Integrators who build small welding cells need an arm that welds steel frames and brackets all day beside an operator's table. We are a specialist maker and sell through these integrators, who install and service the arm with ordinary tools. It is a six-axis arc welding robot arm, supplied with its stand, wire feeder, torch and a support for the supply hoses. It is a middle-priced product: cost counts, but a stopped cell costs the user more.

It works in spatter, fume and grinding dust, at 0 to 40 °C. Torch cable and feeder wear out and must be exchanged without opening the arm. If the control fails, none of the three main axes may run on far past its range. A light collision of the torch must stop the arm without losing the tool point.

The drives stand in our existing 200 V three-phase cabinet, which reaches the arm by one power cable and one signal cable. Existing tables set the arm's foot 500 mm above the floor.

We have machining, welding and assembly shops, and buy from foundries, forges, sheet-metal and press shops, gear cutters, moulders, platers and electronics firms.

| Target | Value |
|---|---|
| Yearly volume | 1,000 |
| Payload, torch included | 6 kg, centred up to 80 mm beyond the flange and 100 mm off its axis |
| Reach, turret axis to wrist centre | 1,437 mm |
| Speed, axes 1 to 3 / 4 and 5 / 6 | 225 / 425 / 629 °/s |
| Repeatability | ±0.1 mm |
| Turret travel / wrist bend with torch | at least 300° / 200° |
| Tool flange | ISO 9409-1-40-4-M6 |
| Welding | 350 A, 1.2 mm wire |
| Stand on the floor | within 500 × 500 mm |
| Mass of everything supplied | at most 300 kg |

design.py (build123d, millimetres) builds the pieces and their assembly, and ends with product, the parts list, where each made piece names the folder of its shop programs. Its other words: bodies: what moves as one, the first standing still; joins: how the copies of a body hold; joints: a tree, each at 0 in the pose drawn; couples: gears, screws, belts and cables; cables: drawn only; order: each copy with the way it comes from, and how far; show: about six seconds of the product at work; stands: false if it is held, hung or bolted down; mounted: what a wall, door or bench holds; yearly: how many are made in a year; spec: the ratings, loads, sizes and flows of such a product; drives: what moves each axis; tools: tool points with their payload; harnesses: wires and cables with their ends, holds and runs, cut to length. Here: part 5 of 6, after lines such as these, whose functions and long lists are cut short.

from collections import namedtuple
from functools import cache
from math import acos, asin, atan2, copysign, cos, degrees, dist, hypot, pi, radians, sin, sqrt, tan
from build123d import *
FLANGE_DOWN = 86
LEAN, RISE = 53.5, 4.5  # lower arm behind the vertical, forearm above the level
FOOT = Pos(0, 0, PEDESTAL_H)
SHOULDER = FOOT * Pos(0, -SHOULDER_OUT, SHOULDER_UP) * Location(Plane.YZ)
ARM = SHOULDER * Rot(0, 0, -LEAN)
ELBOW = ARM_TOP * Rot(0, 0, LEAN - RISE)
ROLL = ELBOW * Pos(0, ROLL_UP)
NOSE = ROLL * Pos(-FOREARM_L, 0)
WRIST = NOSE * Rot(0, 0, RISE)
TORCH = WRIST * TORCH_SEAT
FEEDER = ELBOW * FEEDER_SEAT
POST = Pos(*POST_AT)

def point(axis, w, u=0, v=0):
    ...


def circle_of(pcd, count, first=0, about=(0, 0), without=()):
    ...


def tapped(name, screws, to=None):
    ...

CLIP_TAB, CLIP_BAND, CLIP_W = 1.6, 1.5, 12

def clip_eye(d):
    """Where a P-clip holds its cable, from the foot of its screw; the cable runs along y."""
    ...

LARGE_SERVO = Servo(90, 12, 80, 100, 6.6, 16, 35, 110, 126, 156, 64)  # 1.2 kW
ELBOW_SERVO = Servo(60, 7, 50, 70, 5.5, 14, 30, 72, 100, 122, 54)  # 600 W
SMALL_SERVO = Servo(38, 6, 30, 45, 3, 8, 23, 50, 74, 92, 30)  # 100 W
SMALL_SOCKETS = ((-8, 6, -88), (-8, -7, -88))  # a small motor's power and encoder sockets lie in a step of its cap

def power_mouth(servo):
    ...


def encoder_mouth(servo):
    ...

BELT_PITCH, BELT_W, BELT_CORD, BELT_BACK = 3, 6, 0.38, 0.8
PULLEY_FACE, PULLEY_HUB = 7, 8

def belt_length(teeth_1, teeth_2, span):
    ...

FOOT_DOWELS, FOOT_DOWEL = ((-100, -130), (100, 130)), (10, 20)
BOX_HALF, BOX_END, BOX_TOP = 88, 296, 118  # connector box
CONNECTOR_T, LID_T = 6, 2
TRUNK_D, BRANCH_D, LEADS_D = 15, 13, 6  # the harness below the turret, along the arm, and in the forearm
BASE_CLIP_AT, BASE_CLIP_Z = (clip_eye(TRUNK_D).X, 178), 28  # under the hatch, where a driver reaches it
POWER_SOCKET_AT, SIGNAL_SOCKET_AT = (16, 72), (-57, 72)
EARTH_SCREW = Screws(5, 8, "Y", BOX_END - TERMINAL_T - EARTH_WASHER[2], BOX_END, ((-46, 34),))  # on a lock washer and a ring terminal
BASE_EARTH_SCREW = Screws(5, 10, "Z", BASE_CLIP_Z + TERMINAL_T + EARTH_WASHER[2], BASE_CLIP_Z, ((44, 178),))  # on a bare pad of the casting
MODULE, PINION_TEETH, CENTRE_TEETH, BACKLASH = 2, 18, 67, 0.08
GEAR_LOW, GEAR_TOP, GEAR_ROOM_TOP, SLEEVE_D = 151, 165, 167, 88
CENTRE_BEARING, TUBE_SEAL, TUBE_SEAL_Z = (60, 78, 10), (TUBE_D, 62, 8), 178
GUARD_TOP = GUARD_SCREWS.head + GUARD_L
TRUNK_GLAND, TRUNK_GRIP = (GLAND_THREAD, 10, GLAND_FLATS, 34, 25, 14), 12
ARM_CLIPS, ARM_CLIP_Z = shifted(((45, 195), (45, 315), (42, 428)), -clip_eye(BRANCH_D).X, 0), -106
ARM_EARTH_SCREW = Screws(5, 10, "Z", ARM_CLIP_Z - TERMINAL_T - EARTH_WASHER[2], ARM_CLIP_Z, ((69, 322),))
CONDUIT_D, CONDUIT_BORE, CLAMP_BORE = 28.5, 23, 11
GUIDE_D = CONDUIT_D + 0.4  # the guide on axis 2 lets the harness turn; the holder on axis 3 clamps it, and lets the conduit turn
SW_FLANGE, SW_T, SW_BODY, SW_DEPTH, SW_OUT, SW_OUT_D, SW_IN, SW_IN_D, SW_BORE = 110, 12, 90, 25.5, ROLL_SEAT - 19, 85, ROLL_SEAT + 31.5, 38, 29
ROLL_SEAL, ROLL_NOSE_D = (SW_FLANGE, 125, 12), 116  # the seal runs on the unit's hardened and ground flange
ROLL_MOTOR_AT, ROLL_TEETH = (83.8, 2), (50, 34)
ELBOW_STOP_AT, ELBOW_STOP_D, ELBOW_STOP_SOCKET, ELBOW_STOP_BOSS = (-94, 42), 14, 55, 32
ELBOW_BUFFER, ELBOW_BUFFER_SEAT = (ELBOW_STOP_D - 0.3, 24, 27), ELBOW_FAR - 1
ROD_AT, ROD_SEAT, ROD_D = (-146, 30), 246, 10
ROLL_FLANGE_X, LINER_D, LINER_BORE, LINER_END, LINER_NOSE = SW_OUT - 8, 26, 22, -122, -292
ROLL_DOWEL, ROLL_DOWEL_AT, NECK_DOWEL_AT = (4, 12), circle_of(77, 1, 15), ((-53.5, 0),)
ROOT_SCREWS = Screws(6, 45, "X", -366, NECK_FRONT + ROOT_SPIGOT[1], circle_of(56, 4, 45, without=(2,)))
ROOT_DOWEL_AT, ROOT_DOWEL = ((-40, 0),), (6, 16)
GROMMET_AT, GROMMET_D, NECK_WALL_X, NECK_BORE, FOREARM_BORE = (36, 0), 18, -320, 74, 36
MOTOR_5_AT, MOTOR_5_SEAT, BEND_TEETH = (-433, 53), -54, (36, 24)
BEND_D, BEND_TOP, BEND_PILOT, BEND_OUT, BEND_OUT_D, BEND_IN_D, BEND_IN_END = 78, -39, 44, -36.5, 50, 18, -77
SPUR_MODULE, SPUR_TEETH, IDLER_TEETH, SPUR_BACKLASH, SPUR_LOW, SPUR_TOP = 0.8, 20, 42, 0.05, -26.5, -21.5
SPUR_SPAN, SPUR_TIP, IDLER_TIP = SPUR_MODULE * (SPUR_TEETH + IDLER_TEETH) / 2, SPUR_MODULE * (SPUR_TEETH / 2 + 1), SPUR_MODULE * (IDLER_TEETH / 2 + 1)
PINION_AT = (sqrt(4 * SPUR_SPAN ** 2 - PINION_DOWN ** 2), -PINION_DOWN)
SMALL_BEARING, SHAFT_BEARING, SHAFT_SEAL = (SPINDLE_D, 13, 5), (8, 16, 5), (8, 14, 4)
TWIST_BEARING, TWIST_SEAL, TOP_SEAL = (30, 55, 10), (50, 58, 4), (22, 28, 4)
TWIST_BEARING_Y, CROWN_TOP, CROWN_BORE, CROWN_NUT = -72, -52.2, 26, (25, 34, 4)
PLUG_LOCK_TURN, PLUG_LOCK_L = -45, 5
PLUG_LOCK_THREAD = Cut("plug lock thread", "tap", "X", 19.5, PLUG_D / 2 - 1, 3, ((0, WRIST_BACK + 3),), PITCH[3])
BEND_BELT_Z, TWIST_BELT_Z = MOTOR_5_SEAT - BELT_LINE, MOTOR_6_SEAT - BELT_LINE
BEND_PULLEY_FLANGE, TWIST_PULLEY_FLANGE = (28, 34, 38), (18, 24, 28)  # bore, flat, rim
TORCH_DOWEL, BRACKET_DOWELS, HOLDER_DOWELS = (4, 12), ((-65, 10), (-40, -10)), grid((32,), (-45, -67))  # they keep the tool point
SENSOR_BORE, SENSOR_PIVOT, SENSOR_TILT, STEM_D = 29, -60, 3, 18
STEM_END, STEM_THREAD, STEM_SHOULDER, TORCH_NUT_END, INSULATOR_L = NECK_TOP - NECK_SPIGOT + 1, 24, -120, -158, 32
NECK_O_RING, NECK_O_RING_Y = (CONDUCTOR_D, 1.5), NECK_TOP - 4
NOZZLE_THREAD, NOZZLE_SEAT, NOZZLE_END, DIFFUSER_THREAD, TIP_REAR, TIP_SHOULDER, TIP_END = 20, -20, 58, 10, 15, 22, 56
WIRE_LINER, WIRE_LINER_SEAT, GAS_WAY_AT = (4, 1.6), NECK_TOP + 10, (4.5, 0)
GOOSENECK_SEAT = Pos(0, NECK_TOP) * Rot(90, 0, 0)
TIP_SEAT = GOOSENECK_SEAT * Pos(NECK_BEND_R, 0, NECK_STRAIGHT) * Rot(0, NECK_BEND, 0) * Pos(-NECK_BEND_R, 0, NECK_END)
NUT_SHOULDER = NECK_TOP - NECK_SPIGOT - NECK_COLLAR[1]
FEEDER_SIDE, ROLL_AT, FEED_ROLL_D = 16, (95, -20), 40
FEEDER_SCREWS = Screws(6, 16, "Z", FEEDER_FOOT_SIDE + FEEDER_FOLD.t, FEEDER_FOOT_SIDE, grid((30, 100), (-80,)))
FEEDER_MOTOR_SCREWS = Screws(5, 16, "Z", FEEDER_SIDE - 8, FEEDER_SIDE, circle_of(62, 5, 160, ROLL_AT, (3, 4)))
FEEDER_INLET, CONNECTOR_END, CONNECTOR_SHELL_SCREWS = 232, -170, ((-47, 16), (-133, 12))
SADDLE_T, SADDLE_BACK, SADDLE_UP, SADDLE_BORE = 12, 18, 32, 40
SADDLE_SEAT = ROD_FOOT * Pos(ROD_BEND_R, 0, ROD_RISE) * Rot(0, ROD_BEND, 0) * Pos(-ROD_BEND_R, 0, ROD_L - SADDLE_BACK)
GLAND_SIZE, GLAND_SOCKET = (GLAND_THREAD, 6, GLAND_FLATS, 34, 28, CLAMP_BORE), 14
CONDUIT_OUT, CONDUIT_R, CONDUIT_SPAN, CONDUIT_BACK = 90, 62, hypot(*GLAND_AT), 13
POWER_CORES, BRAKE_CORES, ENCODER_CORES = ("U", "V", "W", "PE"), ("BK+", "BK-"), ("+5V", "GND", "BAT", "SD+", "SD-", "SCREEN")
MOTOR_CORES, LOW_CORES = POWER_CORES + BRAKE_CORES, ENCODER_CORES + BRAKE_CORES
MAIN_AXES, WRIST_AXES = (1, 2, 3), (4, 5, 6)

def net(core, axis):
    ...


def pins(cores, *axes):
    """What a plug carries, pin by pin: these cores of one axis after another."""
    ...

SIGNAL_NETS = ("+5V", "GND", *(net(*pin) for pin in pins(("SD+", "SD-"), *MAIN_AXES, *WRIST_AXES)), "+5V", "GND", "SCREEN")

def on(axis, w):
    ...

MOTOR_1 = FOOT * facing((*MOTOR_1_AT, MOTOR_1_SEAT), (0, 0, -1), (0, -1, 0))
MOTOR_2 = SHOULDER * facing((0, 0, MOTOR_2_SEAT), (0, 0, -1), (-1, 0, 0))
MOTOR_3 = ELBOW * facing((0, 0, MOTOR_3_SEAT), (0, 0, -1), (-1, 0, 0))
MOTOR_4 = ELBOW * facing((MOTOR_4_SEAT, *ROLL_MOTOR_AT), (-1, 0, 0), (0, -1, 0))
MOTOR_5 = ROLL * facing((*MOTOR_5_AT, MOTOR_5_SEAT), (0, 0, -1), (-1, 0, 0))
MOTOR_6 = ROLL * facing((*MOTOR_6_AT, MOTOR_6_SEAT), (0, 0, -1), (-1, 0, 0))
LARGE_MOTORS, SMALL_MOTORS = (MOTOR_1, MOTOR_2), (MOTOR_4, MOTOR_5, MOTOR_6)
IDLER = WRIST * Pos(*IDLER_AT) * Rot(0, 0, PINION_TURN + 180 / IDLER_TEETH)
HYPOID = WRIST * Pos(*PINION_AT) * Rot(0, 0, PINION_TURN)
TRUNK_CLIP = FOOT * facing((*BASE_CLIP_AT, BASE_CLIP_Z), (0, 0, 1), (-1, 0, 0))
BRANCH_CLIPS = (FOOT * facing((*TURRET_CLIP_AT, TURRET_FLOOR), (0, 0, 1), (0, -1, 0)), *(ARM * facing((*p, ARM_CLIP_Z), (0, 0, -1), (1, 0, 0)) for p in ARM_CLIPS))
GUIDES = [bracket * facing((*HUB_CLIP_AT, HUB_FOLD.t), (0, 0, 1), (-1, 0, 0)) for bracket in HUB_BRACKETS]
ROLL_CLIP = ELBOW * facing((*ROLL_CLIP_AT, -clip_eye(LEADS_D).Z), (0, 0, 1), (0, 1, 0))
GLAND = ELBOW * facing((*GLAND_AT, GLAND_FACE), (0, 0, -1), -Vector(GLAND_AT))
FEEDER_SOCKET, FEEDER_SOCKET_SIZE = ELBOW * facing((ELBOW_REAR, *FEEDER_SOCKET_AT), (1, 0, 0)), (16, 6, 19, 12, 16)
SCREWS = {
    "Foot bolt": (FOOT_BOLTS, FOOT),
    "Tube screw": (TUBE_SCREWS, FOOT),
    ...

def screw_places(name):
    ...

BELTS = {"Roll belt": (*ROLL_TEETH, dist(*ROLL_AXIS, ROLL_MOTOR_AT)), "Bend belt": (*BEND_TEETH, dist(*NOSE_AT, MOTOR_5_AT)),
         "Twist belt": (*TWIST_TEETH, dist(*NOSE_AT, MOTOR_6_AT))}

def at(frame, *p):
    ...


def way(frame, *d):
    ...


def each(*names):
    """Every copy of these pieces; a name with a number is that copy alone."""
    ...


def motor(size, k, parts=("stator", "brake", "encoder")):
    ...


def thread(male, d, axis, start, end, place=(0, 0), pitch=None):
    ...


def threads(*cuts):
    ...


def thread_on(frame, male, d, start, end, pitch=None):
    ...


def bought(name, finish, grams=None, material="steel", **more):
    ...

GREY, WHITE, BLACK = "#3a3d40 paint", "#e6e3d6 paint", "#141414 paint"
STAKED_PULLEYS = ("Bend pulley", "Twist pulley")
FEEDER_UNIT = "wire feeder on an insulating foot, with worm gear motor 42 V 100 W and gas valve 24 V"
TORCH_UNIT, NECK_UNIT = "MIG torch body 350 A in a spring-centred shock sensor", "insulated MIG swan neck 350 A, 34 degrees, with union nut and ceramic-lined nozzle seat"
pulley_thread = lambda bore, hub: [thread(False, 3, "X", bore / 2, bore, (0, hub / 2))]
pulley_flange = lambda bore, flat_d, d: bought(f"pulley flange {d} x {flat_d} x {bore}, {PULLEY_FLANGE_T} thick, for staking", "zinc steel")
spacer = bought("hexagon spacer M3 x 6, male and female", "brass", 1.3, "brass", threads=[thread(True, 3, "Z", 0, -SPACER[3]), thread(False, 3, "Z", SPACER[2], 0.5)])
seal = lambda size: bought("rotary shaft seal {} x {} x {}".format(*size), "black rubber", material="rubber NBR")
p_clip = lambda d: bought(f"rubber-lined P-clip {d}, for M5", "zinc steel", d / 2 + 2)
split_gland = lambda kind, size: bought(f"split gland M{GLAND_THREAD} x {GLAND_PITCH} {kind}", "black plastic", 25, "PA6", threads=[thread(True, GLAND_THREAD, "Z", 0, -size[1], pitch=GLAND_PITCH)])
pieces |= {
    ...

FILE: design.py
    **{f"Shaft bearing {side} ring": {"bought": "BEARING 688"} for side in ("inner", "outer")},
    **{f"Pinion bearing {side} ring": bought("angular contact ball bearing 708 A, 8 x 22 x 7, C 3.35 kN, C0 1.45 kN", "steel", grams) for side, grams in (("inner", 3), ("outer", 9))},
    "Tube seal": seal(TUBE_SEAL), "Neck seal": seal(ROLL_SEAL), "Flange seal": seal(TWIST_SEAL), "Top seal": seal(TOP_SEAL), "Shaft seal": seal(SHAFT_SEAL),
    **{name: bought(f"toothed belt 3M, {BELT_PITCH * round(belt_length(*belt) / BELT_PITCH)} x {BELT_W}", "black rubber", material="rubber") for name, belt in BELTS.items()},
    "Roll motor pulley": bought(f"toothed pulley 3M, {ROLL_TEETH[1]} teeth, bore 8", "aluminium", material="aluminium", threads=pulley_thread(SMALL_SERVO.shaft, PULLEY_HUB)),
    "Motor pulley": bought(f"toothed pulley 3M, {BEND_TEETH[1]} teeth, bore 8", "aluminium", material="aluminium", threads=pulley_thread(SMALL_SERVO.shaft, PULLEY_HUB)),
    "Bend pulley flange": pulley_flange(*BEND_PULLEY_FLANGE), "Twist pulley flange": pulley_flange(*TWIST_PULLEY_FLANGE),
    "Wheel nut": bought("slotted lock nut M25 x 1", "blackened steel", threads=[thread(False, CROWN_NUT[0], "Z", 0, CROWN_NUT[2], pitch=1)]),
    "Foot washer": {"bought": "ISO7089 M16"},
    "Earth lock washer": bought("serrated lock washer DIN 6798 A 5.3", "zinc steel"),
    "Foot dowel": {"bought": "ISO2338 {}x{}".format(*FOOT_DOWEL)},
    "Roll dowel": {"bought": "ISO2338 {}x{}".format(*ROLL_DOWEL)},
    **{name: {"bought": "ISO2338 {}x{}".format(*TORCH_DOWEL)} for name in ("Bracket dowel", "Holder dowel")},
    "Root dowel": {"bought": "ISO2338 {}x{}".format(*ROOT_DOWEL)},
    "Flange dowel": {"bought": "ISO2338 6x12"},
    "Rod nut": {"bought": f"ISO4035 M{ROD_D}"},
    "Battery board spacer": spacer, "Junction board spacer": spacer,
    "Trunk clip": p_clip(TRUNK_D), "Branch clip": p_clip(BRANCH_D), "Lead clip": p_clip(LEADS_D),
    "Harness guide": bought(f"hinged swivel holder for conduit {CONDUIT_D}, with bell mouth, for M5", "black plastic", 6, "PA6"),
    "Conduit holder": bought(f"hinged swivel holder for conduit {CONDUIT_D}, with cable clamp, for M5", "black plastic", 8, "PA6"),
    "Lead grommet": bought(f"slit cable grommet {GROMMET_D} x {LEADS_D}", "black rubber", material="rubber NBR"),
    "Bore plug": bought(f"ribbed blanking plug {FOREARM_BORE}", "black rubber", material="rubber NBR"),
    "Grease nipple": bought("grease nipple DIN 71412 M6", "zinc steel", threads=[thread(True, 6, "Z", 0, -5)]),
    "Shoulder buffer": bought("rubber buffer 20 x 13 with stud M6", "black rubber", 9, threads=[thread(True, 6, "Z", 0, -12)]),
    "Elbow buffer": bought("urethane sleeve {} x {} x {}, 90 Shore A".format(ELBOW_STOP_D, *ELBOW_BUFFER[1:]), "#d9d6c8 plastic", material="TPU"),
    "Power socket": bought("heavy-duty socket 16 B, 400 V, 9 contacts of 40 A and 36 of 10 A", "grey paint", 260, "aluminium"),
    "Signal socket": bought("M23 flange socket, 17 contacts", "nickel", 45, "brass"),
    "Trunk gland": split_gland(f"with slit insert {TRUNK_GLAND[5]}", TRUNK_GLAND),
    "Conduit gland": split_gland(f"for conduit {CONDUIT_D}, with cable clamp", GLAND_SIZE),
    "Elbow conduit": bought(f"two-part protective conduit {CONDUIT_D} x {CONDUIT_BORE}, which closes round a laid harness", "black plastic", 70, "PA6"),
    "Feeder socket": bought("M12 panel socket, 5 contacts, 60 V 4 A", "nickel", 18, "brass", threads=[thread(True, 16, "Z", 0, -FEEDER_SOCKET_SIZE[1], pitch=1.5)]),
    "Torch body": bought(TORCH_UNIT, "black plastic", 520, "brass", threads=[thread(True, STEM_THREAD, "Y", STEM_END, STEM_SHOULDER, pitch=1.5)]),
    "Sensor housing": bought(TORCH_UNIT, "blackened steel", 170),
    "Torch O ring": {"bought": "ORING {}x{}".format(*NECK_O_RING)},
    "Gooseneck": bought(NECK_UNIT, "copper", 75, "copper", threads=[thread_on(GOOSENECK_SEAT.inverse() * TIP_SEAT, False, DIFFUSER_THREAD, 0, -DIFFUSER_THREAD - 4, 1)]),
    "Gooseneck sleeve": bought(NECK_UNIT, "white plastic", 7, "PTFE"),
    "Gooseneck jacket": bought(NECK_UNIT, "blackened steel", 30, "stainless steel 304"),
    "Torch nut": bought(NECK_UNIT, BLACK, 140, "brass", threads=[thread(False, STEM_THREAD, "Y", NUT_SHOULDER, STEM_SHOULDER + 2, pitch=1.5)]),
    "Insulator": bought(NECK_UNIT, "nickel", 35, "brass", threads=[thread(True, NOZZLE_THREAD, "Z", NOZZLE_SEAT, 0, pitch=1)]),
    "Wire liner": bought("coiled steel neck liner {} x {}, for wire of 1.2".format(*WIRE_LINER), "steel"),
    "Torch boot": bought("leather spatter boot", "#b09670 leather", 70, "leather"),
    "Torch connector": bought("torch cable plug 350 A", "#a8283a plastic", 320, "brass"),
    "Feeder foot": bought(FEEDER_UNIT, "black plastic", 170, "PA6-GF30", threads=threads(tapped("screw", FEEDER_SCREWS))),
    "Feeder body": bought(FEEDER_UNIT, "#6e7276 paint", 1330, "aluminium"),
    "Feeder motor": bought(FEEDER_UNIT, "#6e7276 paint", 1500, "aluminium", threads=threads(tapped("screw", FEEDER_MOTOR_SCREWS))),
    "Feed roll": bought(FEEDER_UNIT, "steel", 250),
    "Balancer": bought("spring balancer 1.5 to 3 kg", "#c8401e paint", 580),
    **{name: {"bought": f"{s.standard} M{s.d}x{s.length}"} for name, (s, *_) in SCREWS.items()},
    "Plug lock screw": bought(f"set screw M{PLUG_LOCK_THREAD.size} x {PLUG_LOCK_L} with brass tip", "blackened steel", threads=[thread(True, PLUG_LOCK_THREAD.size, "Z", 0, -PLUG_LOCK_L)]),
}

SWAN_NECK = ("Gooseneck", "Gooseneck sleeve", "Gooseneck jacket", "Torch nut", "Insulator")
bodies = {
    "base": [],
    "turret": each("Turret", "Reducer 1 case", "Reducer 1 O ring", "Centre bearing outer ring", "Tube seal", "Stop pin", "Lifting lug", "Turret shelf", "Shoulder buffer",
                   *motor("Large", 1), *motor("Large", 2), "Large servo O ring", "Reducer 2 case", "Reducer 2 O ring", "Branch clip-1", "Clip screw-2",
                   "Guard flange", "Guard tube", "Trunk gland", "Guard screw", "Ring blanking screw",
                   "Grease nipple-1", "Grease nipple-2", "Vent plug-1", "Vent plug-2", "Turret screw", "Motor 1 screw", "Motor 2 screw", "Lug screw", "Shelf screw", "Case 2 screw"),
    "centre gear": each("Centre gear", "Reducer 1 input", "Centre bearing inner ring", "Centre gear screw"),
    "rotor 1": each("Large servo rotor-1", "Pinion", "Gear set screw-1"),
    "rotor 2": each("Large servo rotor-2", "Reducer 2 input", "Gear set screw-2"),
    "lower arm": each("Lower arm", "Reducer 2 carrier", "Reducer 3 carrier", "Arm cover", "Hub bracket", *(f"Branch clip-{k}" for k in (2, 3, 4)), *(f"Clip screw-{k}" for k in (3, 4, 5)),
                      "Harness guide", "Conduit holder", "Guide screw", "Arm drain plug",
                      "Carrier 2 screw", "Carrier 3 screw", "Shoulder bracket screw", "Elbow bracket screw", "Arm cover screw", "Arm earth screw", "Earth lock washer-2"),
    "elbow": each("Elbow housing", "Reducer 3 case", "Reducer 3 O ring", *motor("Elbow", 1), "Elbow servo O ring", *motor("Small", 1), "Conduit gland", "Elbow conduit", "Feeder socket", "Junction board spacer", "Junction board",
                  "Junction lid", "Kidney cover", "Side plate", "Rear cap", "Front cover", "Roll motor bridge", "Elbow buffer", "Lead seal", "Roll belt", "Roll reducer housing", "Lead clip",
                  "Clip screw-6", "Grease nipple-3", "Vent plug-3", "Elbow stop pin", "Feeder bracket", "Feeder foot", "Feeder body", "Feeder motor", "Torch connector",
                  "Support rod", "Rod nut", "Cable saddle", "Case 3 screw", "Motor 3 screw", "Roll unit screw", "Front cover screw", "Bridge screw", "Motor 4 screw",
                  "Junction board screw", "Junction lid screw", "Kidney cover screw", "Side plate screw", "Accessory screw", "Blanking screw", "Rear cap screw", "Feeder bracket screw", "Feeder screw",
                  "Feeder motor screw"),
    "rotor 3": each("Elbow servo rotor", "Reducer 3 input", "Elbow gear set screw"),
    "rotor 4": each("Small servo rotor-1", "Roll motor pulley", "Motor pulley set screw-1"),
    "roll input": each("Roll reducer input", "Roll pulley", "Roll pulley screw"),
    "feed roll": each("Feed roll"),
    "forearm": each("Forearm", "Neck", "Roll shaft", "Roll liner", "Roll dowel", "Roll reducer output", "Neck seal", "Lead grommet", "Bore plug", "Root dowel", "Forearm cover", "Box lid", "Access plate", "Motor plate",
                    *motor("Small", 2), *motor("Small", 3), "Bend belt", "Twist belt", "Bend reducer housing", "Roll output screw", "Neck screw", "Root screw", "Low root screw", "Bend unit screw",
                    "Motor plate screw", "Motor 5 screw", "Motor 6 screw", "Forearm cover screw", "Box lid screw", "Access plate screw"),
    "rotor 5": each("Small servo rotor-2", "Motor pulley-1", "Motor pulley set screw-2"),
    "rotor 6": each("Small servo rotor-3", "Motor pulley-2", "Motor pulley set screw-3"),
    "bend input": each("Bend reducer input", "Bend pulley", "Bend pulley flange", "Small bearing outer ring-1"),
    "wrist": each("Wrist body", "Bend reducer output", "Wrist cover", "Pinion cap", "Bearing plug", "Twist bearing outer ring", "Flange seal", "Top seal", "Shaft seal", "Clamp ring",
                  "Shaft bearing outer ring", "Pinion bearing outer ring", "Idler stud", "Idler screw", "Small bearing inner ring-2", "Wrist grease plug", "Wrist drain plug",
                  "Wheel shim", "Pinion shim", "Plug lock screw", "Pointer screw", "Bend output screw", "Wrist cover screw", "Pinion cap screw", "Clamp ring screw"),
    "twist shaft": each("Twist shaft", "Twist pulley", "Twist pulley flange", "Twist pulley set screw", "Small bearing inner ring-1", "Shaft bearing inner ring"),
    "idler": each("Idler gear", "Small bearing outer ring-2"),
    "hypoid pinion": each("Hypoid pinion", "Pinion gear", "Pinion bearing inner ring"),
    "flange": each("Tool flange", "Hypoid wheel", "Wheel nut", "Twist bearing inner ring", "Flange dowel", "Torch adapter", "Torch bracket", "Torch holder", "Sensor housing",
                   "Bracket dowel", "Holder dowel", "Adapter screw", "Torch bracket screw", "Holder screw", "Torch clamp screw"),
    "torch": each("Torch body", "Torch boot", "Torch O ring", *SWAN_NECK, "Wire liner", "Diffuser", "Contact tip", "Nozzle"),
}


def hinge(name, carrier, moves, frame, axis=(0, 0, 1), limits=None):
    return {"name": name, "type": "hinge", "on": carrier, "moves": moves, "at": at(frame, 0, 0, 0), "axis": way(frame, *axis), **({"range": list(limits)} if limits else {})}


# The controller's ranges, counted from the pose as drawn: axis 2 -90 to 155 from the vertical, axis 3 -85 to 180 from square, axis 5 -130 to 110 from straight.
joints = [
    hinge("axis 1", "base", "turret", FOOT, limits=(-170, 170)),
    hinge("axis 2", "turret", "lower arm", SHOULDER, limits=(LEAN - 90, LEAN + 155)),
    hinge("axis 3", "lower arm", "elbow", ELBOW, (0, 0, -1), (LEAN - RISE - 85, LEAN - RISE + 180)),
    hinge("axis 4", "elbow", "forearm", ROLL * Pos(SW_OUT, 0), (-1, 0, 0), (-190, 190)),
    hinge("axis 5", "forearm", "wrist", NOSE, (0, 0, -1), (90 + RISE - 130, 90 + RISE + 110)),
    hinge("axis 6", "wrist", "flange", WRIST * Pos(0, -FLANGE_DOWN), (0, -1, 0), (-400, 400)),
    hinge("centre gear", "turret", "centre gear", FOOT * Pos(0, 0, GEAR_TOP)),
    *(hinge(f"rotor {k}", carrier, f"rotor {k}", frame, (0, 0, -1)) for k, carrier, frame in (
        (1, "turret", MOTOR_1), (2, "turret", MOTOR_2), (3, "elbow", MOTOR_3), (4, "elbow", MOTOR_4), (5, "forearm", MOTOR_5), (6, "forearm", MOTOR_6))),
    hinge("roll input", "elbow", "roll input", ROLL * Pos(SW_IN, 0), (1, 0, 0)),
    hinge("bend input", "forearm", "bend input", NOSE * Pos(0, 0, BEND_BELT_Z)),
    hinge("twist shaft", "wrist", "twist shaft", NOSE * Pos(0, 0, BEND_OUT)),
    hinge("hypoid pinion", "wrist", "hypoid pinion", WRIST * Pos(*PINION_AT)),
    hinge("idler", "wrist", "idler", IDLER * on("Z", SPUR_LOW)),
    hinge("wire feed", "elbow", "feed roll", FEEDER * Pos(*ROLL_AT)),
    {**hinge("breakaway", "flange", "torch", TORCH * Pos(0, SENSOR_PIVOT), (0, 1, 0)), "type": "ball",
     "range": {move: [-SENSOR_TILT, SENSOR_TILT] for move in ("tilt", "lean", "turn")}, "holds_by": each("Sensor housing", "Torch body")},
]

RATIO_1, RATIO_2, RATIO_3, WRIST_RATIO = 32.54, 141, 126, 50


def couple(follows, drive, follower, driver, **how):
    return {"follows": follows, "drive": drive, "between": each(follower, driver), **how}


couples = [
    couple("centre gear", "axis 1", "Reducer 1 input", "Reducer 1 carrier", ratio=-RATIO_1, unit=True),
    couple("rotor 1", "centre gear", "Pinion", "Centre gear", ratio=-CENTRE_TEETH / PINION_TEETH),
    couple("rotor 2", "axis 2", "Reducer 2 input", "Reducer 2 carrier", ratio=RATIO_2, unit=True),
    couple("rotor 3", "axis 3", "Reducer 3 input", "Reducer 3 carrier", ratio=RATIO_3, unit=True),
    couple("roll input", "axis 4", "Roll reducer input", "Roll reducer output", ratio=WRIST_RATIO, unit=True),
    couple("rotor 4", "roll input", "Roll motor pulley", "Roll pulley", belt="Roll belt-1"),
    couple("bend input", "axis 5", "Bend reducer input", "Bend reducer output", ratio=WRIST_RATIO, unit=True),
    couple("rotor 5", "bend input", "Motor pulley-1", "Bend pulley", belt="Bend belt-1"),
    couple("hypoid pinion", "axis 6", "Hypoid pinion", "Hypoid wheel", ratio=WRIST_RATIO, unit=True),
    couple("idler", "hypoid pinion", "Idler gear", "Pinion gear", ratio=-SPUR_TEETH / IDLER_TEETH),
    couple("twist shaft", "idler", "Twist shaft", "Idler gear", ratio=-IDLER_TEETH / SPUR_TEETH),
    couple("rotor 6", "twist shaft", "Motor pulley-2", "Twist pulley", belt="Twist belt-1"),  # it also turns by the angle of axis 5, which the controller adds
]

# Each rating is the lesser of the reducer's and of the motor's torque times the ratio, at 75 % efficiency (60 % through the hypoid set).
drives = [
    *({"joint": f"axis {k}", "by": motor(size, n, ("stator", "rotor")), "rated": rated, "peak": peak, "speed": speed, "brake": True, **({"with": "axis 5"} if k == 6 else {})}
      for k, size, n, rated, peak, speed in ((1, "Large", 1, 345, 1040, 225), (2, "Large", 2, 404, 1029, 225), (3, "Elbow", 1, 180, 540, 225),
                                             (4, "Small", 1, 17, 52, 425), (5, "Small", 2, 16, 34, 425), (6, "Small", 3, 9, 24, 629))),
    {"joint": "wire feed", "by": each("Feeder motor", "Feed roll"), "rated": 4, "peak": 8, "speed": 1050},
]

joins = [
    *([a, b, "weld"] for a, b in (each("Floor plate", "Pedestal column"), each("Pedestal top", "Pedestal column"), each("Post foot", "Post"), each("Post cap", "Post"),
                                  each("Guard flange", "Guard tube"))),
    *([gusset, other, "weld"] for gusset in each("Gusset") for other in each("Floor plate", "Pedestal column")),
    *([*each(a, b), "press"] for a, b in (
        ("Foot dowel-1", "Pedestal top"), ("Foot dowel-2", "Pedestal top"), ("Root dowel", "Neck"), ("Flange dowel", "Tool flange"),
        ("Centre bearing inner ring", "Centre gear"), ("Tube seal", "Turret"), ("Lead grommet", "Neck"),
        ("Small bearing inner ring-1", "Twist shaft"), ("Shaft bearing inner ring", "Twist shaft"), ("Idler stud", "Wrist body"), ("Shaft seal", "Wrist body"),
        *((race, "Hypoid pinion") for race in each("Pinion bearing inner ring")), *((part, "Roll shaft") for part in each("Roll dowel", "Neck seal")),
        *((dowel, "Torch bracket") for dowel in each("Bracket dowel", "Holder dowel")),
        ("Elbow buffer", "Elbow stop pin"), ("Bore plug", "Neck"), ("Lead seal", "Elbow housing"), ("Hypoid wheel", "Tool flange"), ("Flange seal", "Clamp ring"), ("Top seal", "Wrist body"))),
    *([*each(a, b), "glue"] for a, b in (
        ("Centre bearing outer ring", "Turret"), ("Small bearing outer ring-1", "Bend reducer input"), ("Small bearing outer ring-2", "Idler gear"),
        ("Shaft bearing outer ring", "Wrist body"), ("Stop pin", "Turret"), ("Elbow stop pin", "Elbow housing"),
        ("Bend pulley", "Bend reducer input"))),  # retaining compound; the pulley's key carries the torque
    [*each("Bearing plug", "Wrist body"), "glue"],  # anaerobic thread sealant
    [*each("Torch connector", "Feeder body"), "press"],  # it is plugged in and drawn tight by its union nut
    [*each("Elbow conduit", "Conduit gland"), "press"],  # the gland latches in the conduit's corrugations, which are drawn smooth
    [*each("Balancer", "Boom"), "rests"],  # it hangs by a closed eye, and can swing
    [*each("Sensor housing", "Torch holder"), "clamp"],
    [*each("Roll liner", "Roll shaft"), "snap"],
    *([*each(pulley), flange, "stake"] for pulley in STAKED_PULLEYS for flange in each(f"{pulley} flange")),
]

UP, DOWN, REAR, FRONT, OVER, UNDER = (0, 0, 1), (0, 0, -1), (1, 0, 0), (-1, 0, 0), (0, 1, 0), (0, -1, 0)


def put(frame, side, travel, *names):
    return {"put": [n for name in names for n in ([name] if name[0] == "@" else each(name))], "from": way(frame, *side), "travel": travel}


def steer(frame, moves, *names):
    """Several straight moves, from the piece's place outward."""
    return {"put": each(*names), "path": [[round(c * travel, 3) for c in way(frame, *side)] for side, travel in moves]}


def screw_in(*names):
    """One step for each group of screws, or for single ones, along their own axis."""
    groups = [(name, *(name.split("-") if "-" in name else (name, 1))) for name in names]
    return [put(screw_places(group)[int(k) - 1], UP, SCREWS[group][0].length + 4, name) for name, group, k in groups]


def group(name, frame, side, travel, *steps):
    return [{"group": name, "steps": list(steps)}, put(frame, side, travel, "@" + name)]


def first(*names):
    return {"put": each(*names)}


def laid(name):
    return {"put": each(name), "in_place": "threaded"}

def whole_motor(size, k):
    return first(*motor(size, k, ("stator", "rotor", "brake", "encoder")))


def bearing(size, k=1):
    return f"{size} bearing inner ring-{k}", f"{size} bearing outer ring-{k}"


def wrist_motor(k, frame):
    return [*group(f"motor {k}", frame, UP, 140, whole_motor("Small", k - 3), put(frame, UP, 30, f"Motor plate-{k - 4}"), *screw_in(f"Motor {k} screw"),
                   put(frame, UP, 30, f"Motor pulley-{k - 4}"), *screw_in(f"Motor pulley set screw-{k - 3}")),
            put(frame, UP, 14, f"Motor plate screw-{2 * k - 9}", f"Motor plate screw-{2 * k - 8}")]


def staked_pulley(name):
    return group(name.lower(), NOSE, DOWN, 20, first(name), put(NOSE, UP, 10, f"{name} flange-1"), put(NOSE, DOWN, 10, f"{name} flange-2"))


order = [
    first("Floor plate"), put(FOOT, UP, 30, "Pedestal column"), put(FOOT, UP, 30, "Gusset"), put(FOOT, UP, 30, "Pedestal top"), put(FOOT, UP, 30, "Foot dowel"),
    *group("base", FOOT, UP, 40, first("Base"), *screw_in("Base drain plug"), put(FOOT, UP, 100, "Cable tube"), *screw_in("Tube screw"),
           put(FOOT, UP, 120, "Tube O ring"), put(FOOT, UP, 120, "Battery board spacer"), put(FOOT, UP, 120, "Battery board"), *screw_in("Battery board screw")),
    put(FOOT, UP, 30, "Foot washer"), *screw_in("Foot bolt"),
    *group("reducer 1", FOOT, UP, 140, first("Reducer 1 carrier", "Reducer 1 case", "Reducer 1 input"), laid("Reducer 1 O ring")), *screw_in("Carrier 1 screw"),
    put(FOOT, UP, 60, "Centre gear"), *screw_in("Centre gear screw"), put(FOOT, UP, 40, "Centre bearing inner ring", "Centre bearing outer ring"),
    *group("turret", FOOT, UP, 90, first("Turret"), put(FOOT, DOWN, 70, "Tube seal"), put(FOOT, DOWN, 60, "Stop pin")),
    *screw_in("Turret screw"), put(FOOT, UP, 30, "Grease nipple-1", "Turret shelf", "Shoulder buffer"), *screw_in("Vent plug-1", "Shelf screw"),
    *group("motor 1", FOOT, UP, 60, whole_motor("Large", 1), put(MOTOR_1, UP, 40, "Large servo O ring-1"), put(MOTOR_1, UP, 40, "Pinion"), *screw_in("Gear set screw-1")),
    *screw_in("Motor 1 screw"),
    *group("reducer 2", SHOULDER, DOWN, 60, first("Reducer 2 case", "Reducer 2 carrier"), laid("Reducer 2 O ring")), *screw_in("Case 2 screw"),
    put(SHOULDER, UP, 20, "Grease nipple-2"), *screw_in("Vent plug-2"),
    *group("motor 2", SHOULDER, UP, 100, whole_motor("Large", 2), put(MOTOR_2, UP, 40, "Large servo O ring-2"), put(MOTOR_2, UP, 40, "Reducer 2 input"), *screw_in("Gear set screw-2")),
    *screw_in("Motor 2 screw", "Ring blanking screw"),
    *group("guard", FOOT, UP, 130, first("Guard flange"), put(FOOT, UP, 20, "Guard tube")), *screw_in("Guard screw"),
    put(FOOT, (1, 0, 0), 20, "Lifting lug"), *screw_in("Lug screw"),
    put(ARM, DOWN, 50, "Lower arm"), *screw_in("Carrier 2 screw"),
    *group("elbow", ELBOW, UP, 60, first("Elbow housing"),
           *group("reducer 3", ELBOW, DOWN, 70, first("Reducer 3 case", "Reducer 3 carrier"), laid("Reducer 3 O ring")), *screw_in("Case 3 screw"),
           put(ELBOW, UP, 80, "Grease nipple-3"), *screw_in("Vent plug-3"),
           *group("motor 3", ELBOW, UP, 160, whole_motor("Elbow", 1), put(MOTOR_3, UP, 40, "Elbow servo O ring"), put(MOTOR_3, UP, 40, "Reducer 3 input"), *screw_in("Elbow gear set screw")),
           *screw_in("Motor 3 screw"),
           put(ELBOW, UP, 90, "Junction board spacer"), put(ELBOW, UP, 90, "Junction board"), *screw_in("Junction board screw"),
           put(ELBOW, DOWN, 60, "Elbow stop pin"), put(ELBOW, DOWN, 30, "Elbow buffer"), put(FEEDER_SOCKET, UP, 20, "Feeder socket"),
           *group("roll reducer", ROLL, FRONT, 70, first("Roll reducer housing", "Roll reducer output", "Roll reducer input"), put(ROLL, REAR, 20, "Roll pulley"), *screw_in("Roll pulley screw")),
           *screw_in("Roll unit screw"),
           *group("motor 4", ELBOW, FRONT, 160, whole_motor("Small", 1), put(MOTOR_4, UP, 30, "Roll motor bridge"), *screw_in("Motor 4 screw"), put(MOTOR_4, UP, 40, "Roll motor pulley"),
                  *screw_in("Motor pulley set screw-1")),
           laid("Roll belt"), *screw_in("Bridge screw"), put(ELBOW, FRONT, 20, "Front cover"), *screw_in("Front cover screw")),
    *screw_in("Carrier 3 screw", "Arm drain plug"),
    put(ARM, DOWN, 50, "Hub bracket"), put(ARM, DOWN, 100, "Shoulder bracket screw", "Elbow bracket screw"),
    put(FOOT, UP, 110, "Trunk clip", "Earth lock washer-3"), put(FOOT, UP, 110, "Clip screw-1", "Base earth screw"),
    put(FOOT, UP, 15, "Trunk gland"), put(FOOT, UP, 30, "Branch clip-1"), *screw_in("Clip screw-2"),
    put(ARM, REAR, 30, "Harness guide", "Conduit holder"), *screw_in("Guide screw"),
    put(ARM, DOWN, 50, "Branch clip-2", "Branch clip-3", "Branch clip-4"), put(ARM, DOWN, 50, "Clip screw-3", "Clip screw-4", "Clip screw-5"),
    put(GLAND, UP, 20, "Conduit gland"), put(GLAND, UP, 30, "Elbow conduit"),
    put(ARM, DOWN, 40, "Earth lock washer-2"), *screw_in("Arm earth screw"),
    *group("roll shaft", ROLL, FRONT, 90, first("Roll shaft"), put(ROLL, REAR, 30, "Neck seal"), put(ROLL, FRONT, 90, "Roll liner", "Roll dowel")), *screw_in("Roll output screw"),
    *group("neck", ROLL, FRONT, 110, first("Neck"), put(ROLL, FRONT, 20, "Root dowel")),
    steer(ROLL, ((FRONT, 18), (UP, 50)), "Neck screw-1", "Neck screw-2"), steer(ROLL, ((FRONT, 18), (DOWN, 50)), "Neck screw-3", "Neck screw-4"),  # laid in, and driven through the flange's holes
    steer(ELBOW, ((UP, 10), (UNDER, 20), (UP, 60)), "Lead clip"), *screw_in("Clip screw-6"), put(ROLL, FRONT, 20, "Lead grommet", "Bore plug"),
    put(ROLL, FRONT, 30, "Forearm"), *screw_in("Root screw", "Low root screw"),
    *wrist_motor(5, MOTOR_5), *wrist_motor(6, MOTOR_6),
    put(NOSE, UP, 50, "Bend reducer housing", "Bend reducer output", "Bend reducer input"), *screw_in("Bend unit screw"),
    put(NOSE, UP, 20, "Access plate"), *screw_in("Access plate screw"),
    put(NOSE, DOWN, 20, *bearing("Small")), *staked_pulley("Bend pulley"), laid("Bend belt"),
    *group("wrist", WRIST, UP, 40, first("Wrist body"), put(WRIST, UNDER, 50, "Top seal"), put(WRIST, DOWN, 20, *bearing("Shaft")), put(WRIST, UP, 20, "Shaft seal"),
           {"group": "idler", "steps": [first("Idler gear"), put(WRIST, UP, 20, *bearing("Small", 2))]},
           {**steer(HYPOID, ((FRONT, SPUR_SPAN), (UP, 30))), "put": ["@idler"]}, put(WRIST, DOWN, 20, "Idler stud"), *screw_in("Idler screw"),
           *group("hypoid pinion", WRIST, DOWN, 90, first("Hypoid pinion"), put(WRIST, DOWN, 30, "Pinion gear"), put(WRIST, DOWN, 20, *bearing("Pinion"))),
           put(WRIST, UP, 20, *bearing("Pinion", 2)), put(WRIST, UP, 20, "Pinion shim"), put(WRIST, UP, 20, "Pinion cap"), *screw_in("Pinion cap screw"),
           put(WRIST, DOWN, 20, "Bearing plug"), *screw_in("Plug lock screw"), put(WRIST, UNDER, 30, "Wheel shim"),
           *group("spindle", WRIST, UNDER, 60, first("Tool flange"), put(WRIST, UNDER, 20, "Flange dowel"),  # pressed in while the bare flange lies on an anvil
                  *group("clamp ring", WRIST, OVER, 60, first("Clamp ring"), put(WRIST, UNDER, 20, "Flange seal")),
                  put(WRIST, OVER, 50, *bearing("Twist")), put(WRIST, OVER, 40, "Hypoid wheel"), put(WRIST, OVER, 40, "Wheel nut")),
           *screw_in("Clamp ring screw", "Pointer screw")),
    *screw_in("Bend output screw"),
    put(NOSE, UP, 90, "Twist shaft"), *staked_pulley("Twist pulley"), *screw_in("Twist pulley set screw"), laid("Twist belt"),
    put(WRIST, UP, 20, "Wrist cover"), *screw_in("Wrist cover screw", "Wrist grease plug", "Wrist drain plug"),
    *group("connector plate", FOOT, (0, 1, 0), 30, first("Connector plate"), put(FOOT, (0, 1, 0), 30, "Power socket", "Signal socket"), *screw_in("Power socket screw", "Signal socket screw"),
           put(FOOT, (0, -1, 0), 20, "Earth lock washer-1"), *screw_in("Earth screw")),
    *screw_in("Connector plate screw"), put(FOOT, UP, 20, "Battery hatch"), *screw_in("Hatch screw"),
    put(ARM, DOWN, 20, "Arm cover"), *screw_in("Arm cover screw"),
    put(ROLL, DOWN, 40, "Forearm cover"), *screw_in("Forearm cover screw"), put(ROLL, UP, 20, "Box lid"), *screw_in("Box lid screw"),
    put(ELBOW, UP, 60, "Lead seal"), put(ELBOW, UP, 30, "Junction lid", "Kidney cover", "Side plate"), *screw_in("Junction lid screw", "Kidney cover screw", "Side plate screw", "Accessory screw", "Blanking screw"),
    put(ELBOW, REAR, 20, "Rear cap"), *screw_in("Rear cap screw"),
    *group("support rod", ELBOW, OVER, 30, first("Support rod"), put(ELBOW, UNDER, 30, "Rod nut-1")),
    *(put(ELBOW * SADDLE_SEAT, UP, 30, name) for name in ("Rod nut-2", "Cable saddle", "Rod nut-3")),
    put(ELBOW, OVER, 30, "Feeder bracket"), *screw_in("Feeder bracket screw"),
    *group("feeder", FEEDER, OVER, 60, first("Feeder body", "Feeder foot", "Feeder motor", "Feed roll"), *screw_in("Feeder motor screw")), *screw_in("Feeder screw"), put(FEEDER, FRONT, 20, "Torch connector"),
    put(WRIST, UNDER, 20, "Torch adapter"), *screw_in("Adapter screw"),
    *group("torch bracket", WRIST, UNDER, 20, first("Torch bracket"), put(WRIST, OVER, 20, "Bracket dowel"), put(WRIST, UP, 30, "Holder dowel")), *screw_in("Torch bracket screw"),
    put(TORCH, UP, 40, "Torch holder"), *screw_in("Holder screw"),
    *group("torch body", TORCH, OVER, 150, first("Sensor housing", "Torch body"), laid("Torch O ring")), *screw_in("Torch clamp screw"),
    put(TORCH, UNDER, 30, *SWAN_NECK), laid("Wire liner"),
    *(put(TORCH * TIP_SEAT, UP, 90, name) for name in ("Diffuser", "Contact tip", "Nozzle")),
    {"put": each("Torch boot"), "in_place": "tied"},
    *group("post", POST, UP, 30, first("Post foot"), put(POST, UP, 30, "Post"), put(POST, UP, 40, "Post cap"), put(POST, (0, -1, 0), 60, "Boom"), *screw_in("Boom set screw"),
           put(POST, (0, -1, 0), 200, "Boom collar-1"), put(POST, (0, -1, 0), 200, "Balancer"), put(POST, (0, -1, 0), 200, "Boom collar-2"), *screw_in("Collar set screw")),
]


def end(copy, by, frame, place, out, **more):
    return {"on": copy, "by": by, "at": at(frame, *place), "out": way(frame, *out), **more}


def motor_plugs(k, size, n, servo, frame):
    return {f"m{k}": end(f"{size} servo brake-{n}", "M17 6" if servo is LARGE_SERVO else "Deutsch 2x3", frame, power_mouth(servo), UP, keyed="by the lead's length"),
            f"e{k}": end(f"{size} servo encoder-{n}", "M12 8", frame, encoder_mouth(servo), UP, keyed="by the lead's length")}


def clip(copy, frame, d, screw=None):
    """It is closed round the harness by that clip screw."""
    return {"by": copy, "at": at(frame, *clip_eye(d)), "along": way(frame, *OVER), **({"after": f"Clip screw-{screw}"} if screw else {})}


def breakout(frame, place, along):
    return {"at": at(frame, *place), "along": way(frame, *along)}


def via(frame, *places):
    return [at(frame, *p) for p in places]


def covered(cover, *run):
    return {"via": list(run), "cover": cover}


def motor_wires(axis, cores, first, first_pins, second, second_pins):
    size, amps, brake = {1: (16, 7, 24), 2: (16, 7, 24), 3: (20, 3.8, 22)}.get(axis, (24, 1, 24))
    looks = ((size, "red", amps), (size, "white", amps), (size, "black", amps), (size, "green-yellow", 0), (brake, "yellow", 0.4), (brake, "blue", 0.4))
    return [[net(core, axis), f"{first}.{first_pins.index((core, axis)) + 1}", f"{second}.{second_pins.index((core, axis)) + 1}", f"AWG{gauge} PTFE flex 600 V {colour}", load]
            for core, (gauge, colour, load) in zip(MOTOR_CORES, looks) if core in cores]


def encoder_cable(axis, first, first_pins, second, second_pins):
    """The sixth core is the screen's drain wire."""
    cores = [[net(core, axis), *(str(plug.index((core, axis)) + 1) for plug in (first_pins, second_pins)), colour, 0.1]
             for core, colour in zip(ENCODER_CORES, ("red", "black", "orange", "blue", "violet", "grey"))]
    return {"kind": "6x0.08 screened twisted-pair robot cable", "d": 3, "from": first, "to": second, "cores": cores}


def encoder_leads(axis, first, first_pins, second, second_pins):
    """Single wires for the supplies, and a thin screened pair for the data, which bears 1,000 degrees of twist a metre."""
    cable = encoder_cable(axis, first, first_pins, second, second_pins)
    return ([[name, f"{first}.{a}", f"{second}.{b}", f"AWG26 PTFE flex {colour}", amps] for name, a, b, colour, amps in cable["cores"][:3]],
            {**cable, "kind": "3x0.08 screened twisted-pair robot cable", "d": 1.8, "cores": cable["cores"][3:]})


def small_motor_harness(name, after, holds, runs, lengths):
    """It is plugged into the junction board and into the motors; lengths: for each axis, from its two plugs on the board to their breakout."""
    ends, wires, cables, marked = {}, [], [], {"keyed": "numbered sleeves"}
    for axis, (power_l, low_l) in lengths.items():
        step, power, low, motor_pins = axis - 4, f"power {axis}", f"low {axis}", pins(MOTOR_CORES, axis)
        ends |= {key: {"board": "Junction board-1", "ref": f"J{number}", **marked} for key, number in ((power, axis), (low, axis + 10))}
        ends |= {f"{key}{axis}": end(f"Small servo encoder-{step + 1}", plug, SMALL_MOTORS[step], mouth, FRONT, row=way(SMALL_MOTORS[step], *OVER), after="Motor plate screw-4", **marked)
                 for key, plug, mouth in zip("me", ("Micro-Fit 2x3", "JST GH 6"), SMALL_SOCKETS)}
        runs = [[power, power_l, *via(ELBOW, (62 - 3 * step, 6 - 12 * step, 32 + 3 * step), (52 - 3 * step, 32 - step, 40)), "board"],
                [low, low_l, *via(ELBOW, (62, 34 - 6 * step, 27)), "board"], *runs]
        singles, pair = encoder_leads(axis, low, pins(LOW_CORES, axis), f"e{axis}", pins(ENCODER_CORES, axis))
        wires += motor_wires(axis, POWER_CORES, power, pins(POWER_CORES, axis), f"m{axis}", motor_pins) + motor_wires(axis, BRAKE_CORES, low, pins(LOW_CORES, axis), f"m{axis}", motor_pins) + singles
        cables.append(pair)
    return {"name": name, "after": after, "ends": ends, "holds": holds, "runs": runs, "wires": wires, "cables": cables}


def through_guide(frame):
    return via(frame, *(clip_eye(GUIDE_D) + Vector(0, y) for y in (CLIP_W, -CLIP_W / 2)))


def half_pair(name, side, mate):
    """One half of a plug pair in the elbow: side 1 is the main harness's, -1 that of the tail which stays in the elbow."""
    plug, place, out = ELBOW_PAIRS[name]
    return end("Elbow housing-1", plug, ELBOW, place, side * Vector(out), row=way(ELBOW, *UP), mates=mate)


def feeder_wires(first, first_pin, second):
    return [[name, f"{first}.{first_pin + k}", f"{second}.{k + 1}", f"AWG22 PTFE flex {colour}", amps] for k, (name, colour, amps) in enumerate(FEEDER_CORES)]


ELBOW_PAIRS = {"Motor 3": ("Mini-Fit 2x3", (49, -4, 7), OVER), "Encoder 3": ("JST SM 6", (48, -4, 24), OVER), "Feeder tail": ("Micro-Fit 2x3", (74, 53, 7), FRONT)}
MOTOR_3_PLUGS = motor_plugs(3, "Elbow", 1, ELBOW_SERVO, MOTOR_3)
FEEDER_CORES = (("FEED+", "brown", 3), ("FEED-", "blue", 3), ("GAS", "white", 0.3), ("SHOCK", "grey", 0.05), ("+24V", "black", 0.35))
SOCKET_PINS = pins(MOTOR_CORES[:3], *MAIN_AXES) + pins(MOTOR_CORES[3:], *MAIN_AXES) + pins(MOTOR_CORES, *WRIST_AXES)  # the first nine bear 40 A
IN_CONDUIT = [(u, 0, v) for x, start in ((CONDUIT_SPAN - CONDUIT_R, 0), (CONDUIT_R, 90)) for u, v in circle_of(2 * CONDUIT_R, 12, start, (x, GLAND_SOCKET + CONDUIT_OUT))[:4]]
# Across axes 1, 3 and 4 a harness is an enclosed, loose, greased bundle of fine-stranded wires and thin cables, each of which twists by itself.
# Clips and glands are closed with each axis at the middle of its travel. That leaves each way, in degrees a metre, of the 600 that the 3 mm cables bear:
# 570 on the 300 mm along axis 1, 145 in the loop of axis 2, 400 in the conduit of axis 3; and of the 1,000 that the wrist's pairs bear, 890 on the 214 mm along axis 4.
# Every harness is finished and tested on the bench, and drawn in with its plugs on; the main one from the base upward. It ends in the elbow, in plugs and plug pairs.
harnesses = [
    {"name": "Main", "after": "Elbow bracket screw-2",
     "ends": {"power": end("Connector plate-1", "heavy-duty 45", FOOT, point("Y", BOX_END + CONNECTOR_T - 10, *POWER_SOCKET_AT), UNDER, drawn="Power socket-1", amps=10),
              "earth": end("Earth screw-1", "ring M5", FOOT, point("Y", BOX_END, *EARTH_SCREW.at[0]), (1, 0, 0.3), row=list(UNDER)),
              "arm earth": end("Arm earth screw-1", "ring M5", ARM, (*ARM_EARTH_SCREW.at[0], ARM_CLIP_Z), (-0.15, -1, 0), row=way(ARM, *DOWN)),
              "base earth": end("Base earth screw-1", "ring M5", FOOT, (*BASE_EARTH_SCREW.at[0], BASE_CLIP_Z), (0, 1, 0), row=list(UP)),
              "encoders": {"board": "Battery board-1", "ref": "J2", "keyed": "numbered sleeves"},
              "far encoders": {"board": "Battery board-1", "ref": "J3", "keyed": "numbered sleeves"},
              **motor_plugs(1, "Large", 1, LARGE_SERVO, MOTOR_1), **motor_plugs(2, "Large", 2, LARGE_SERVO, MOTOR_2),
              "wrist power": {"board": "Junction board-1", "ref": "J1"},
              "wrist encoders": {"board": "Junction board-1", "ref": "J2"},
              **{key: half_pair(name, 1, name + ".plug") for key, name in zip(("m3", "e3", "feeder"), ELBOW_PAIRS)}},
     "holds": {"t1": clip("Trunk clip-1", TRUNK_CLIP, TRUNK_D, 1),
               "t2": {"by": "Trunk gland-1", "after": "Trunk gland-1", **breakout(FOOT, (0, 0, GUARD_TOP + TRUNK_GLAND[4] - TRUNK_GRIP / 2), UP)},
               "turret": breakout(FOOT, (62, -26, 335), (0.1, 0, -1)),
               **{f"b{k}": clip(f"Branch clip-{k}", frame, BRANCH_D, k + 1) for k, frame in enumerate(BRANCH_CLIPS, 1)},
               "arm": breakout(ARM, (45, 240, ARM_CLIP_Z - clip_eye(BRANCH_D).Z), OVER),
               "holder": {"by": "Conduit holder-1", "after": "Guide screw-2", **breakout(GUIDES[1], clip_eye(GUIDE_D) + Vector(0, CLIP_W / 2 + 1.5), UNDER)},
               "gland": {"by": "Conduit gland-1", "after": "Conduit gland-1", **breakout(GLAND, (0, 0, 4), UP)},
               "elbow": breakout(ELBOW, (22, 58, 16), (1, -0.6, 0.3))},
     "runs": [["power", 124, "t1"], ["power", 105, *via(FOOT, (12, BOX_END - 30, 62), (0, BOX_END - 22, 46)), "earth"], ["power", 146, *via(FOOT, (44, 252, 66), (60, 226, 58), (46, 208, 36)), "base earth"],
              ["encoders", 155, *via(FOOT, (-10, 228, 80), (-36, 218, 88), (-30, 206, 54)), "t1"], ["far encoders", 155, *via(FOOT, (10, 210, 60)), "t1"],
              ["t1", 503, *via(FOOT, (0, 110, 30), (0, 48, 13), (0, 10, 26), (0, 0, 56), (0, 0, 190)), "t2"], covered("braid", "t2", 135, *via(FOOT, (30, -13, 394)), "turret"),
              covered("sleeve", "turret", 195, *via(FOOT, (70, -14, 270), (68, 24, 226), (57, 56, 228)), "m1"), ["turret", 210, *via(FOOT, (80, 0, 280), (88, 62, 252), (62, 86, 256)), "e1"],
              covered("sleeve", "turret", 225, *via(FOOT, (60, -42, 290), (35, -92, 264), (4, -128, 274), (14, -151, 287)), "m2"),
              ["turret", 170, *via(FOOT, (62, -46, 294), (44, -92, 280), (44, -124, 289)), "e2"],
              covered("spiral", "turret", 295, *via(FOOT, (66, -34, 280), (52, -70, 226), (0, -88, 207), (-60, -88, 201)), "b1",
                      520, *via(FOOT, (-180, -96, 198), (-246, -116, 262), (-228, -130, 332)), *through_guide(GUIDES[0])[::-1], *via(ARM, (6, 36, -132), (30, 110, -122)), "b2",
                      46, "arm", 76, "b3", 116, "b4"),
              ["arm", 76, "arm earth"], covered("braid", "b4", 202, *via(ARM, (30, 500, -116), (6, 562, -122)), "holder"), ["holder", 338, *via(GLAND, *IN_CONDUIT), "gland"],
              covered("braid", "gland", 210, *via(ELBOW, (-102, 85, -41), (-30, 90, -32), (-2, 80, -2)), "elbow"),
              ["elbow", 68, "m3"], ["elbow", 68, "e3"],
              ["elbow", 140, *via(ELBOW, (52, 47, 22), (82, 36, 34), (88, 0, 36)), "wrist power"], ["elbow", 110, *via(ELBOW, (52, 47, 20), (80, 38, 28)), "wrist encoders"], ["elbow", 48, "feeder"]],
     "wires": [*(w for axis in MAIN_AXES for w in motor_wires(axis, MOTOR_CORES, "power", SOCKET_PINS, f"m{axis}", pins(MOTOR_CORES, axis))),
               *(w for axis in WRIST_AXES for w in motor_wires(axis, POWER_CORES, "power", SOCKET_PINS, "wrist power", pins(POWER_CORES, *WRIST_AXES))),
               *(w for axis in WRIST_AXES for w in motor_wires(axis, BRAKE_CORES, "power", SOCKET_PINS, "wrist encoders", pins(LOW_CORES, *WRIST_AXES))),
               *feeder_wires("power", len(SOCKET_PINS) + 1, "feeder"),
               ["PE", "power.43", "arm earth.1", "AWG20 PTFE flex green-yellow"], ["PE", "power.44", "base earth.1", "AWG14 green-yellow"], ["PE", "power.45", "earth.1", "AWG14 green-yellow"]],
     "cables": [*(encoder_cable(axis, "encoders", pins(ENCODER_CORES, *MAIN_AXES), f"e{axis}", pins(ENCODER_CORES, axis)) for axis in MAIN_AXES),
                *(encoder_cable(axis, "far encoders", pins(ENCODER_CORES, *WRIST_AXES), "wrist encoders", pins(LOW_CORES, *WRIST_AXES)) for axis in WRIST_AXES)]},
    {"name": "Signal", "after": "Connector plate screw-6",
     "ends": {"socket": end("Connector plate-1", "M23 17", FOOT, point("Y", BOX_END + CONNECTOR_T - 8, *SIGNAL_SOCKET_AT), UNDER, drawn="Signal socket-1"),
              "board": {"board": "Battery board-1", "ref": "J1"}},
     "runs": [covered("twisted", "socket", 90, *via(FOOT, (-44, BOX_END - 42, 68)), "board")],
     "wires": [[name, f"socket.{k}", f"board.{k}", "AWG24 PTFE " + {"+5V": "red", "GND": "black", "SCREEN": "grey"}.get(name, "blue" if k % 2 else "violet"), 0.3] for k, name in enumerate(SIGNAL_NETS, 1)]},
    {"name": "Motor 3", "after": "Elbow bracket screw-2", "ends": {"plug": half_pair("Motor 3", -1, "Main.m3"), "motor": MOTOR_3_PLUGS["m3"]},
     "runs": [covered("sleeve", "plug", 141, *via(ELBOW, (48, -34, 7), (34, -49, 6), (8, -52, 4), (-13, -45, 9)), "motor")],
     "wires": motor_wires(3, MOTOR_CORES, "plug", pins(MOTOR_CORES, 3), "motor", pins(MOTOR_CORES, 3))},
    {"name": "Encoder 3", "after": "Elbow bracket screw-2", "ends": {"plug": half_pair("Encoder 3", -1, "Main.e3"), "motor": MOTOR_3_PLUGS["e3"]},
     "runs": [["plug", 99, *via(ELBOW, (48, -34, 23), (34, -49, 22), (15, -44, 30)), "motor"]],
     "cables": [encoder_cable(3, "plug", pins(ENCODER_CORES, 3), "motor", pins(ENCODER_CORES, 3))]},
    small_motor_harness("Motor 4", "Motor plate screw-4", {"board": breakout(ELBOW, (20, 62, 37), (-1, 0.6, 0)), "motor": breakout(ELBOW, (-33, 117, 24), (0, 0.3, -1))},
                        [covered("sleeve", "board", 85, *via(ELBOW, (-14, 88, 38)), "motor"), ["motor", 27, "m4"], ["motor", 41, "e4"]], {4: (98, 86)}),
    small_motor_harness("Wrist", "Neck screw-4", {"board": breakout(ELBOW, (20, 52, 37), (-1, 0.6, 0)), "clip": clip("Lead clip-1", ROLL_CLIP, LEADS_D, 6),
                                                  "grommet": {"by": "Lead grommet-1", "after": "Lead grommet-1", **breakout(ROLL, (ROOT_SCREWS.joint + 3, *GROMMET_AT), FRONT)}},
                        [covered("sleeve", "board", 228, *via(ELBOW, (-42, 78, 44), (-62, 130, 44), (-48, 162, 14)), "clip"),
                         ["clip", 280, *via(ROLL, (LINER_END, 0, 0), (-200, 0, 0), (LINER_NOSE + 6, 6, 0), (-308, 26, 0)), "grommet"],
                         *(["grommet", 115, *via(ROLL, (-356, 40, 14), (-378, y, 38)), plug] for plug, y in (("m5", 58), ("e5", 46))), ["grommet", 65, "m6"], ["grommet", 65, "e6"]],
                        {5: (108, 85), 6: (125, 85)}),
    {"name": "Feeder tail", "after": "Elbow bracket screw-2",
     "ends": {"socket": end("Elbow housing-1", "M12 5", FEEDER_SOCKET, (0, 0, -FEEDER_SOCKET_SIZE[1]), DOWN, drawn="Feeder socket-1"), "plug": half_pair("Feeder tail", -1, "Main.feeder")},
     "runs": [["socket", 50, "plug"]],
     "wires": feeder_wires("plug", 1, "socket")},
    {"name": "Feeder",
     "ends": {"socket": end("Feeder socket-1", "M12 5", FEEDER_SOCKET, (0, 0, FEEDER_SOCKET_SIZE[4]), UP), "box": end("Feeder body-1", "lead", FEEDER, (22, -52, 46), UNDER)},
     "runs": [["socket", 380, *via(ELBOW, (222, 42, 62), (180, 56, 104), (70, 72, 108), (12, 112, 84)), "box"]],
     "cables": [{"kind": "5x0.5 robot cable", "d": 6, "from": "socket", "to": "box", "cores": [[name, str(k), str(k), colour, amps] for k, (name, colour, amps) in enumerate(FEEDER_CORES, 1)]}]},
    {"name": "Shock sensor",
     "ends": {"box": end("Feeder body-1", "M8 3", FEEDER, (10, 30, 34), FRONT), "torch": end("Torch connector-1", "lead", FEEDER, (-70, 19.5, 0), OVER)},
     "runs": [["box", 115, *via(FEEDER, (-50, 48, 30), (-66, 60, 10)), "torch"]],
     "cables": [{"kind": "2x0.25 cable", "d": 4, "from": "box", "to": "torch", "cores": [["+24V", "1", "1", "brown", 0.05], ["SHOCK", "3", "2", "blue", 0.05]]}]},
]


def strand(d, finish, *stations):
    """A drawn line through (body, place) or (body, place, direction)."""
    places = [Vector(*s[1]) for s in stations]
    ahead = lambda k: [round(c, 3) for c in (places[min(k + 1, len(places) - 1)] - places[max(k - 1, 0)]).normalized()]
    return {"d": d, "finish": finish, "through": [[s[0], list(s[1]), list(s[2]) if len(s) > 2 else ahead(k)] for k, s in enumerate(stations)]}


def fixed(*places, beside=(0, 0, 0)):
    return [("base", tuple(Vector(*p) + beside)) for p in places]


HOOK = (-50, 606, 1700)
SUPPLY_LOOP = ((-55, 926, 20), (-55, 926, 700), (-55, 924, 1116), (-25, 915, 1260), (-60, 862, 1342), (-150, 700, 1363), (-190, 550, 1430), (-175, 473, 1533), (-130, 515, 1637), HOOK,
               (50, 676, 1680), (120, 743, 1620), (170, 764, 1410), (130, 717, 1235), (70, 634, 1186))
CONDUIT_LOOP = ((-20, 892, 880), (-30, 874, 990), (-90, 760, 1044), (-150, 662, 1023), (-215, 600, 990), (-230, 597, 1118), (-225, 524, 1420), (-195, 529, 1550), (-110, 537, 1626),
                (-50, 606, 1672), (50, 714, 1663), (140, 786, 1600), (200, 829, 1414), (165, 770, 1257), (85, 680, 1225))
TORCH_CABLE = (*(("elbow", at(FEEDER, CONNECTOR_END - on_from, 0, 0), way(FEEDER, *FRONT)) for on_from in (0, 45)),
               ("elbow", at(ELBOW * SADDLE_SEAT, -SADDLE_UP, 0, SADDLE_T / 2), way(ELBOW * SADDLE_SEAT, *UP)), ("elbow", (24, -40, 1600)),
               ("forearm", (15, -137, 1558), (0, -1, -0.3)), ("forearm", (5, -300, 1530)), ("forearm", (0, -400, 1500), (0, -0.8, -0.6)),
               ("flange", at(TORCH, 0, 96, 0), way(TORCH, *UNDER)))
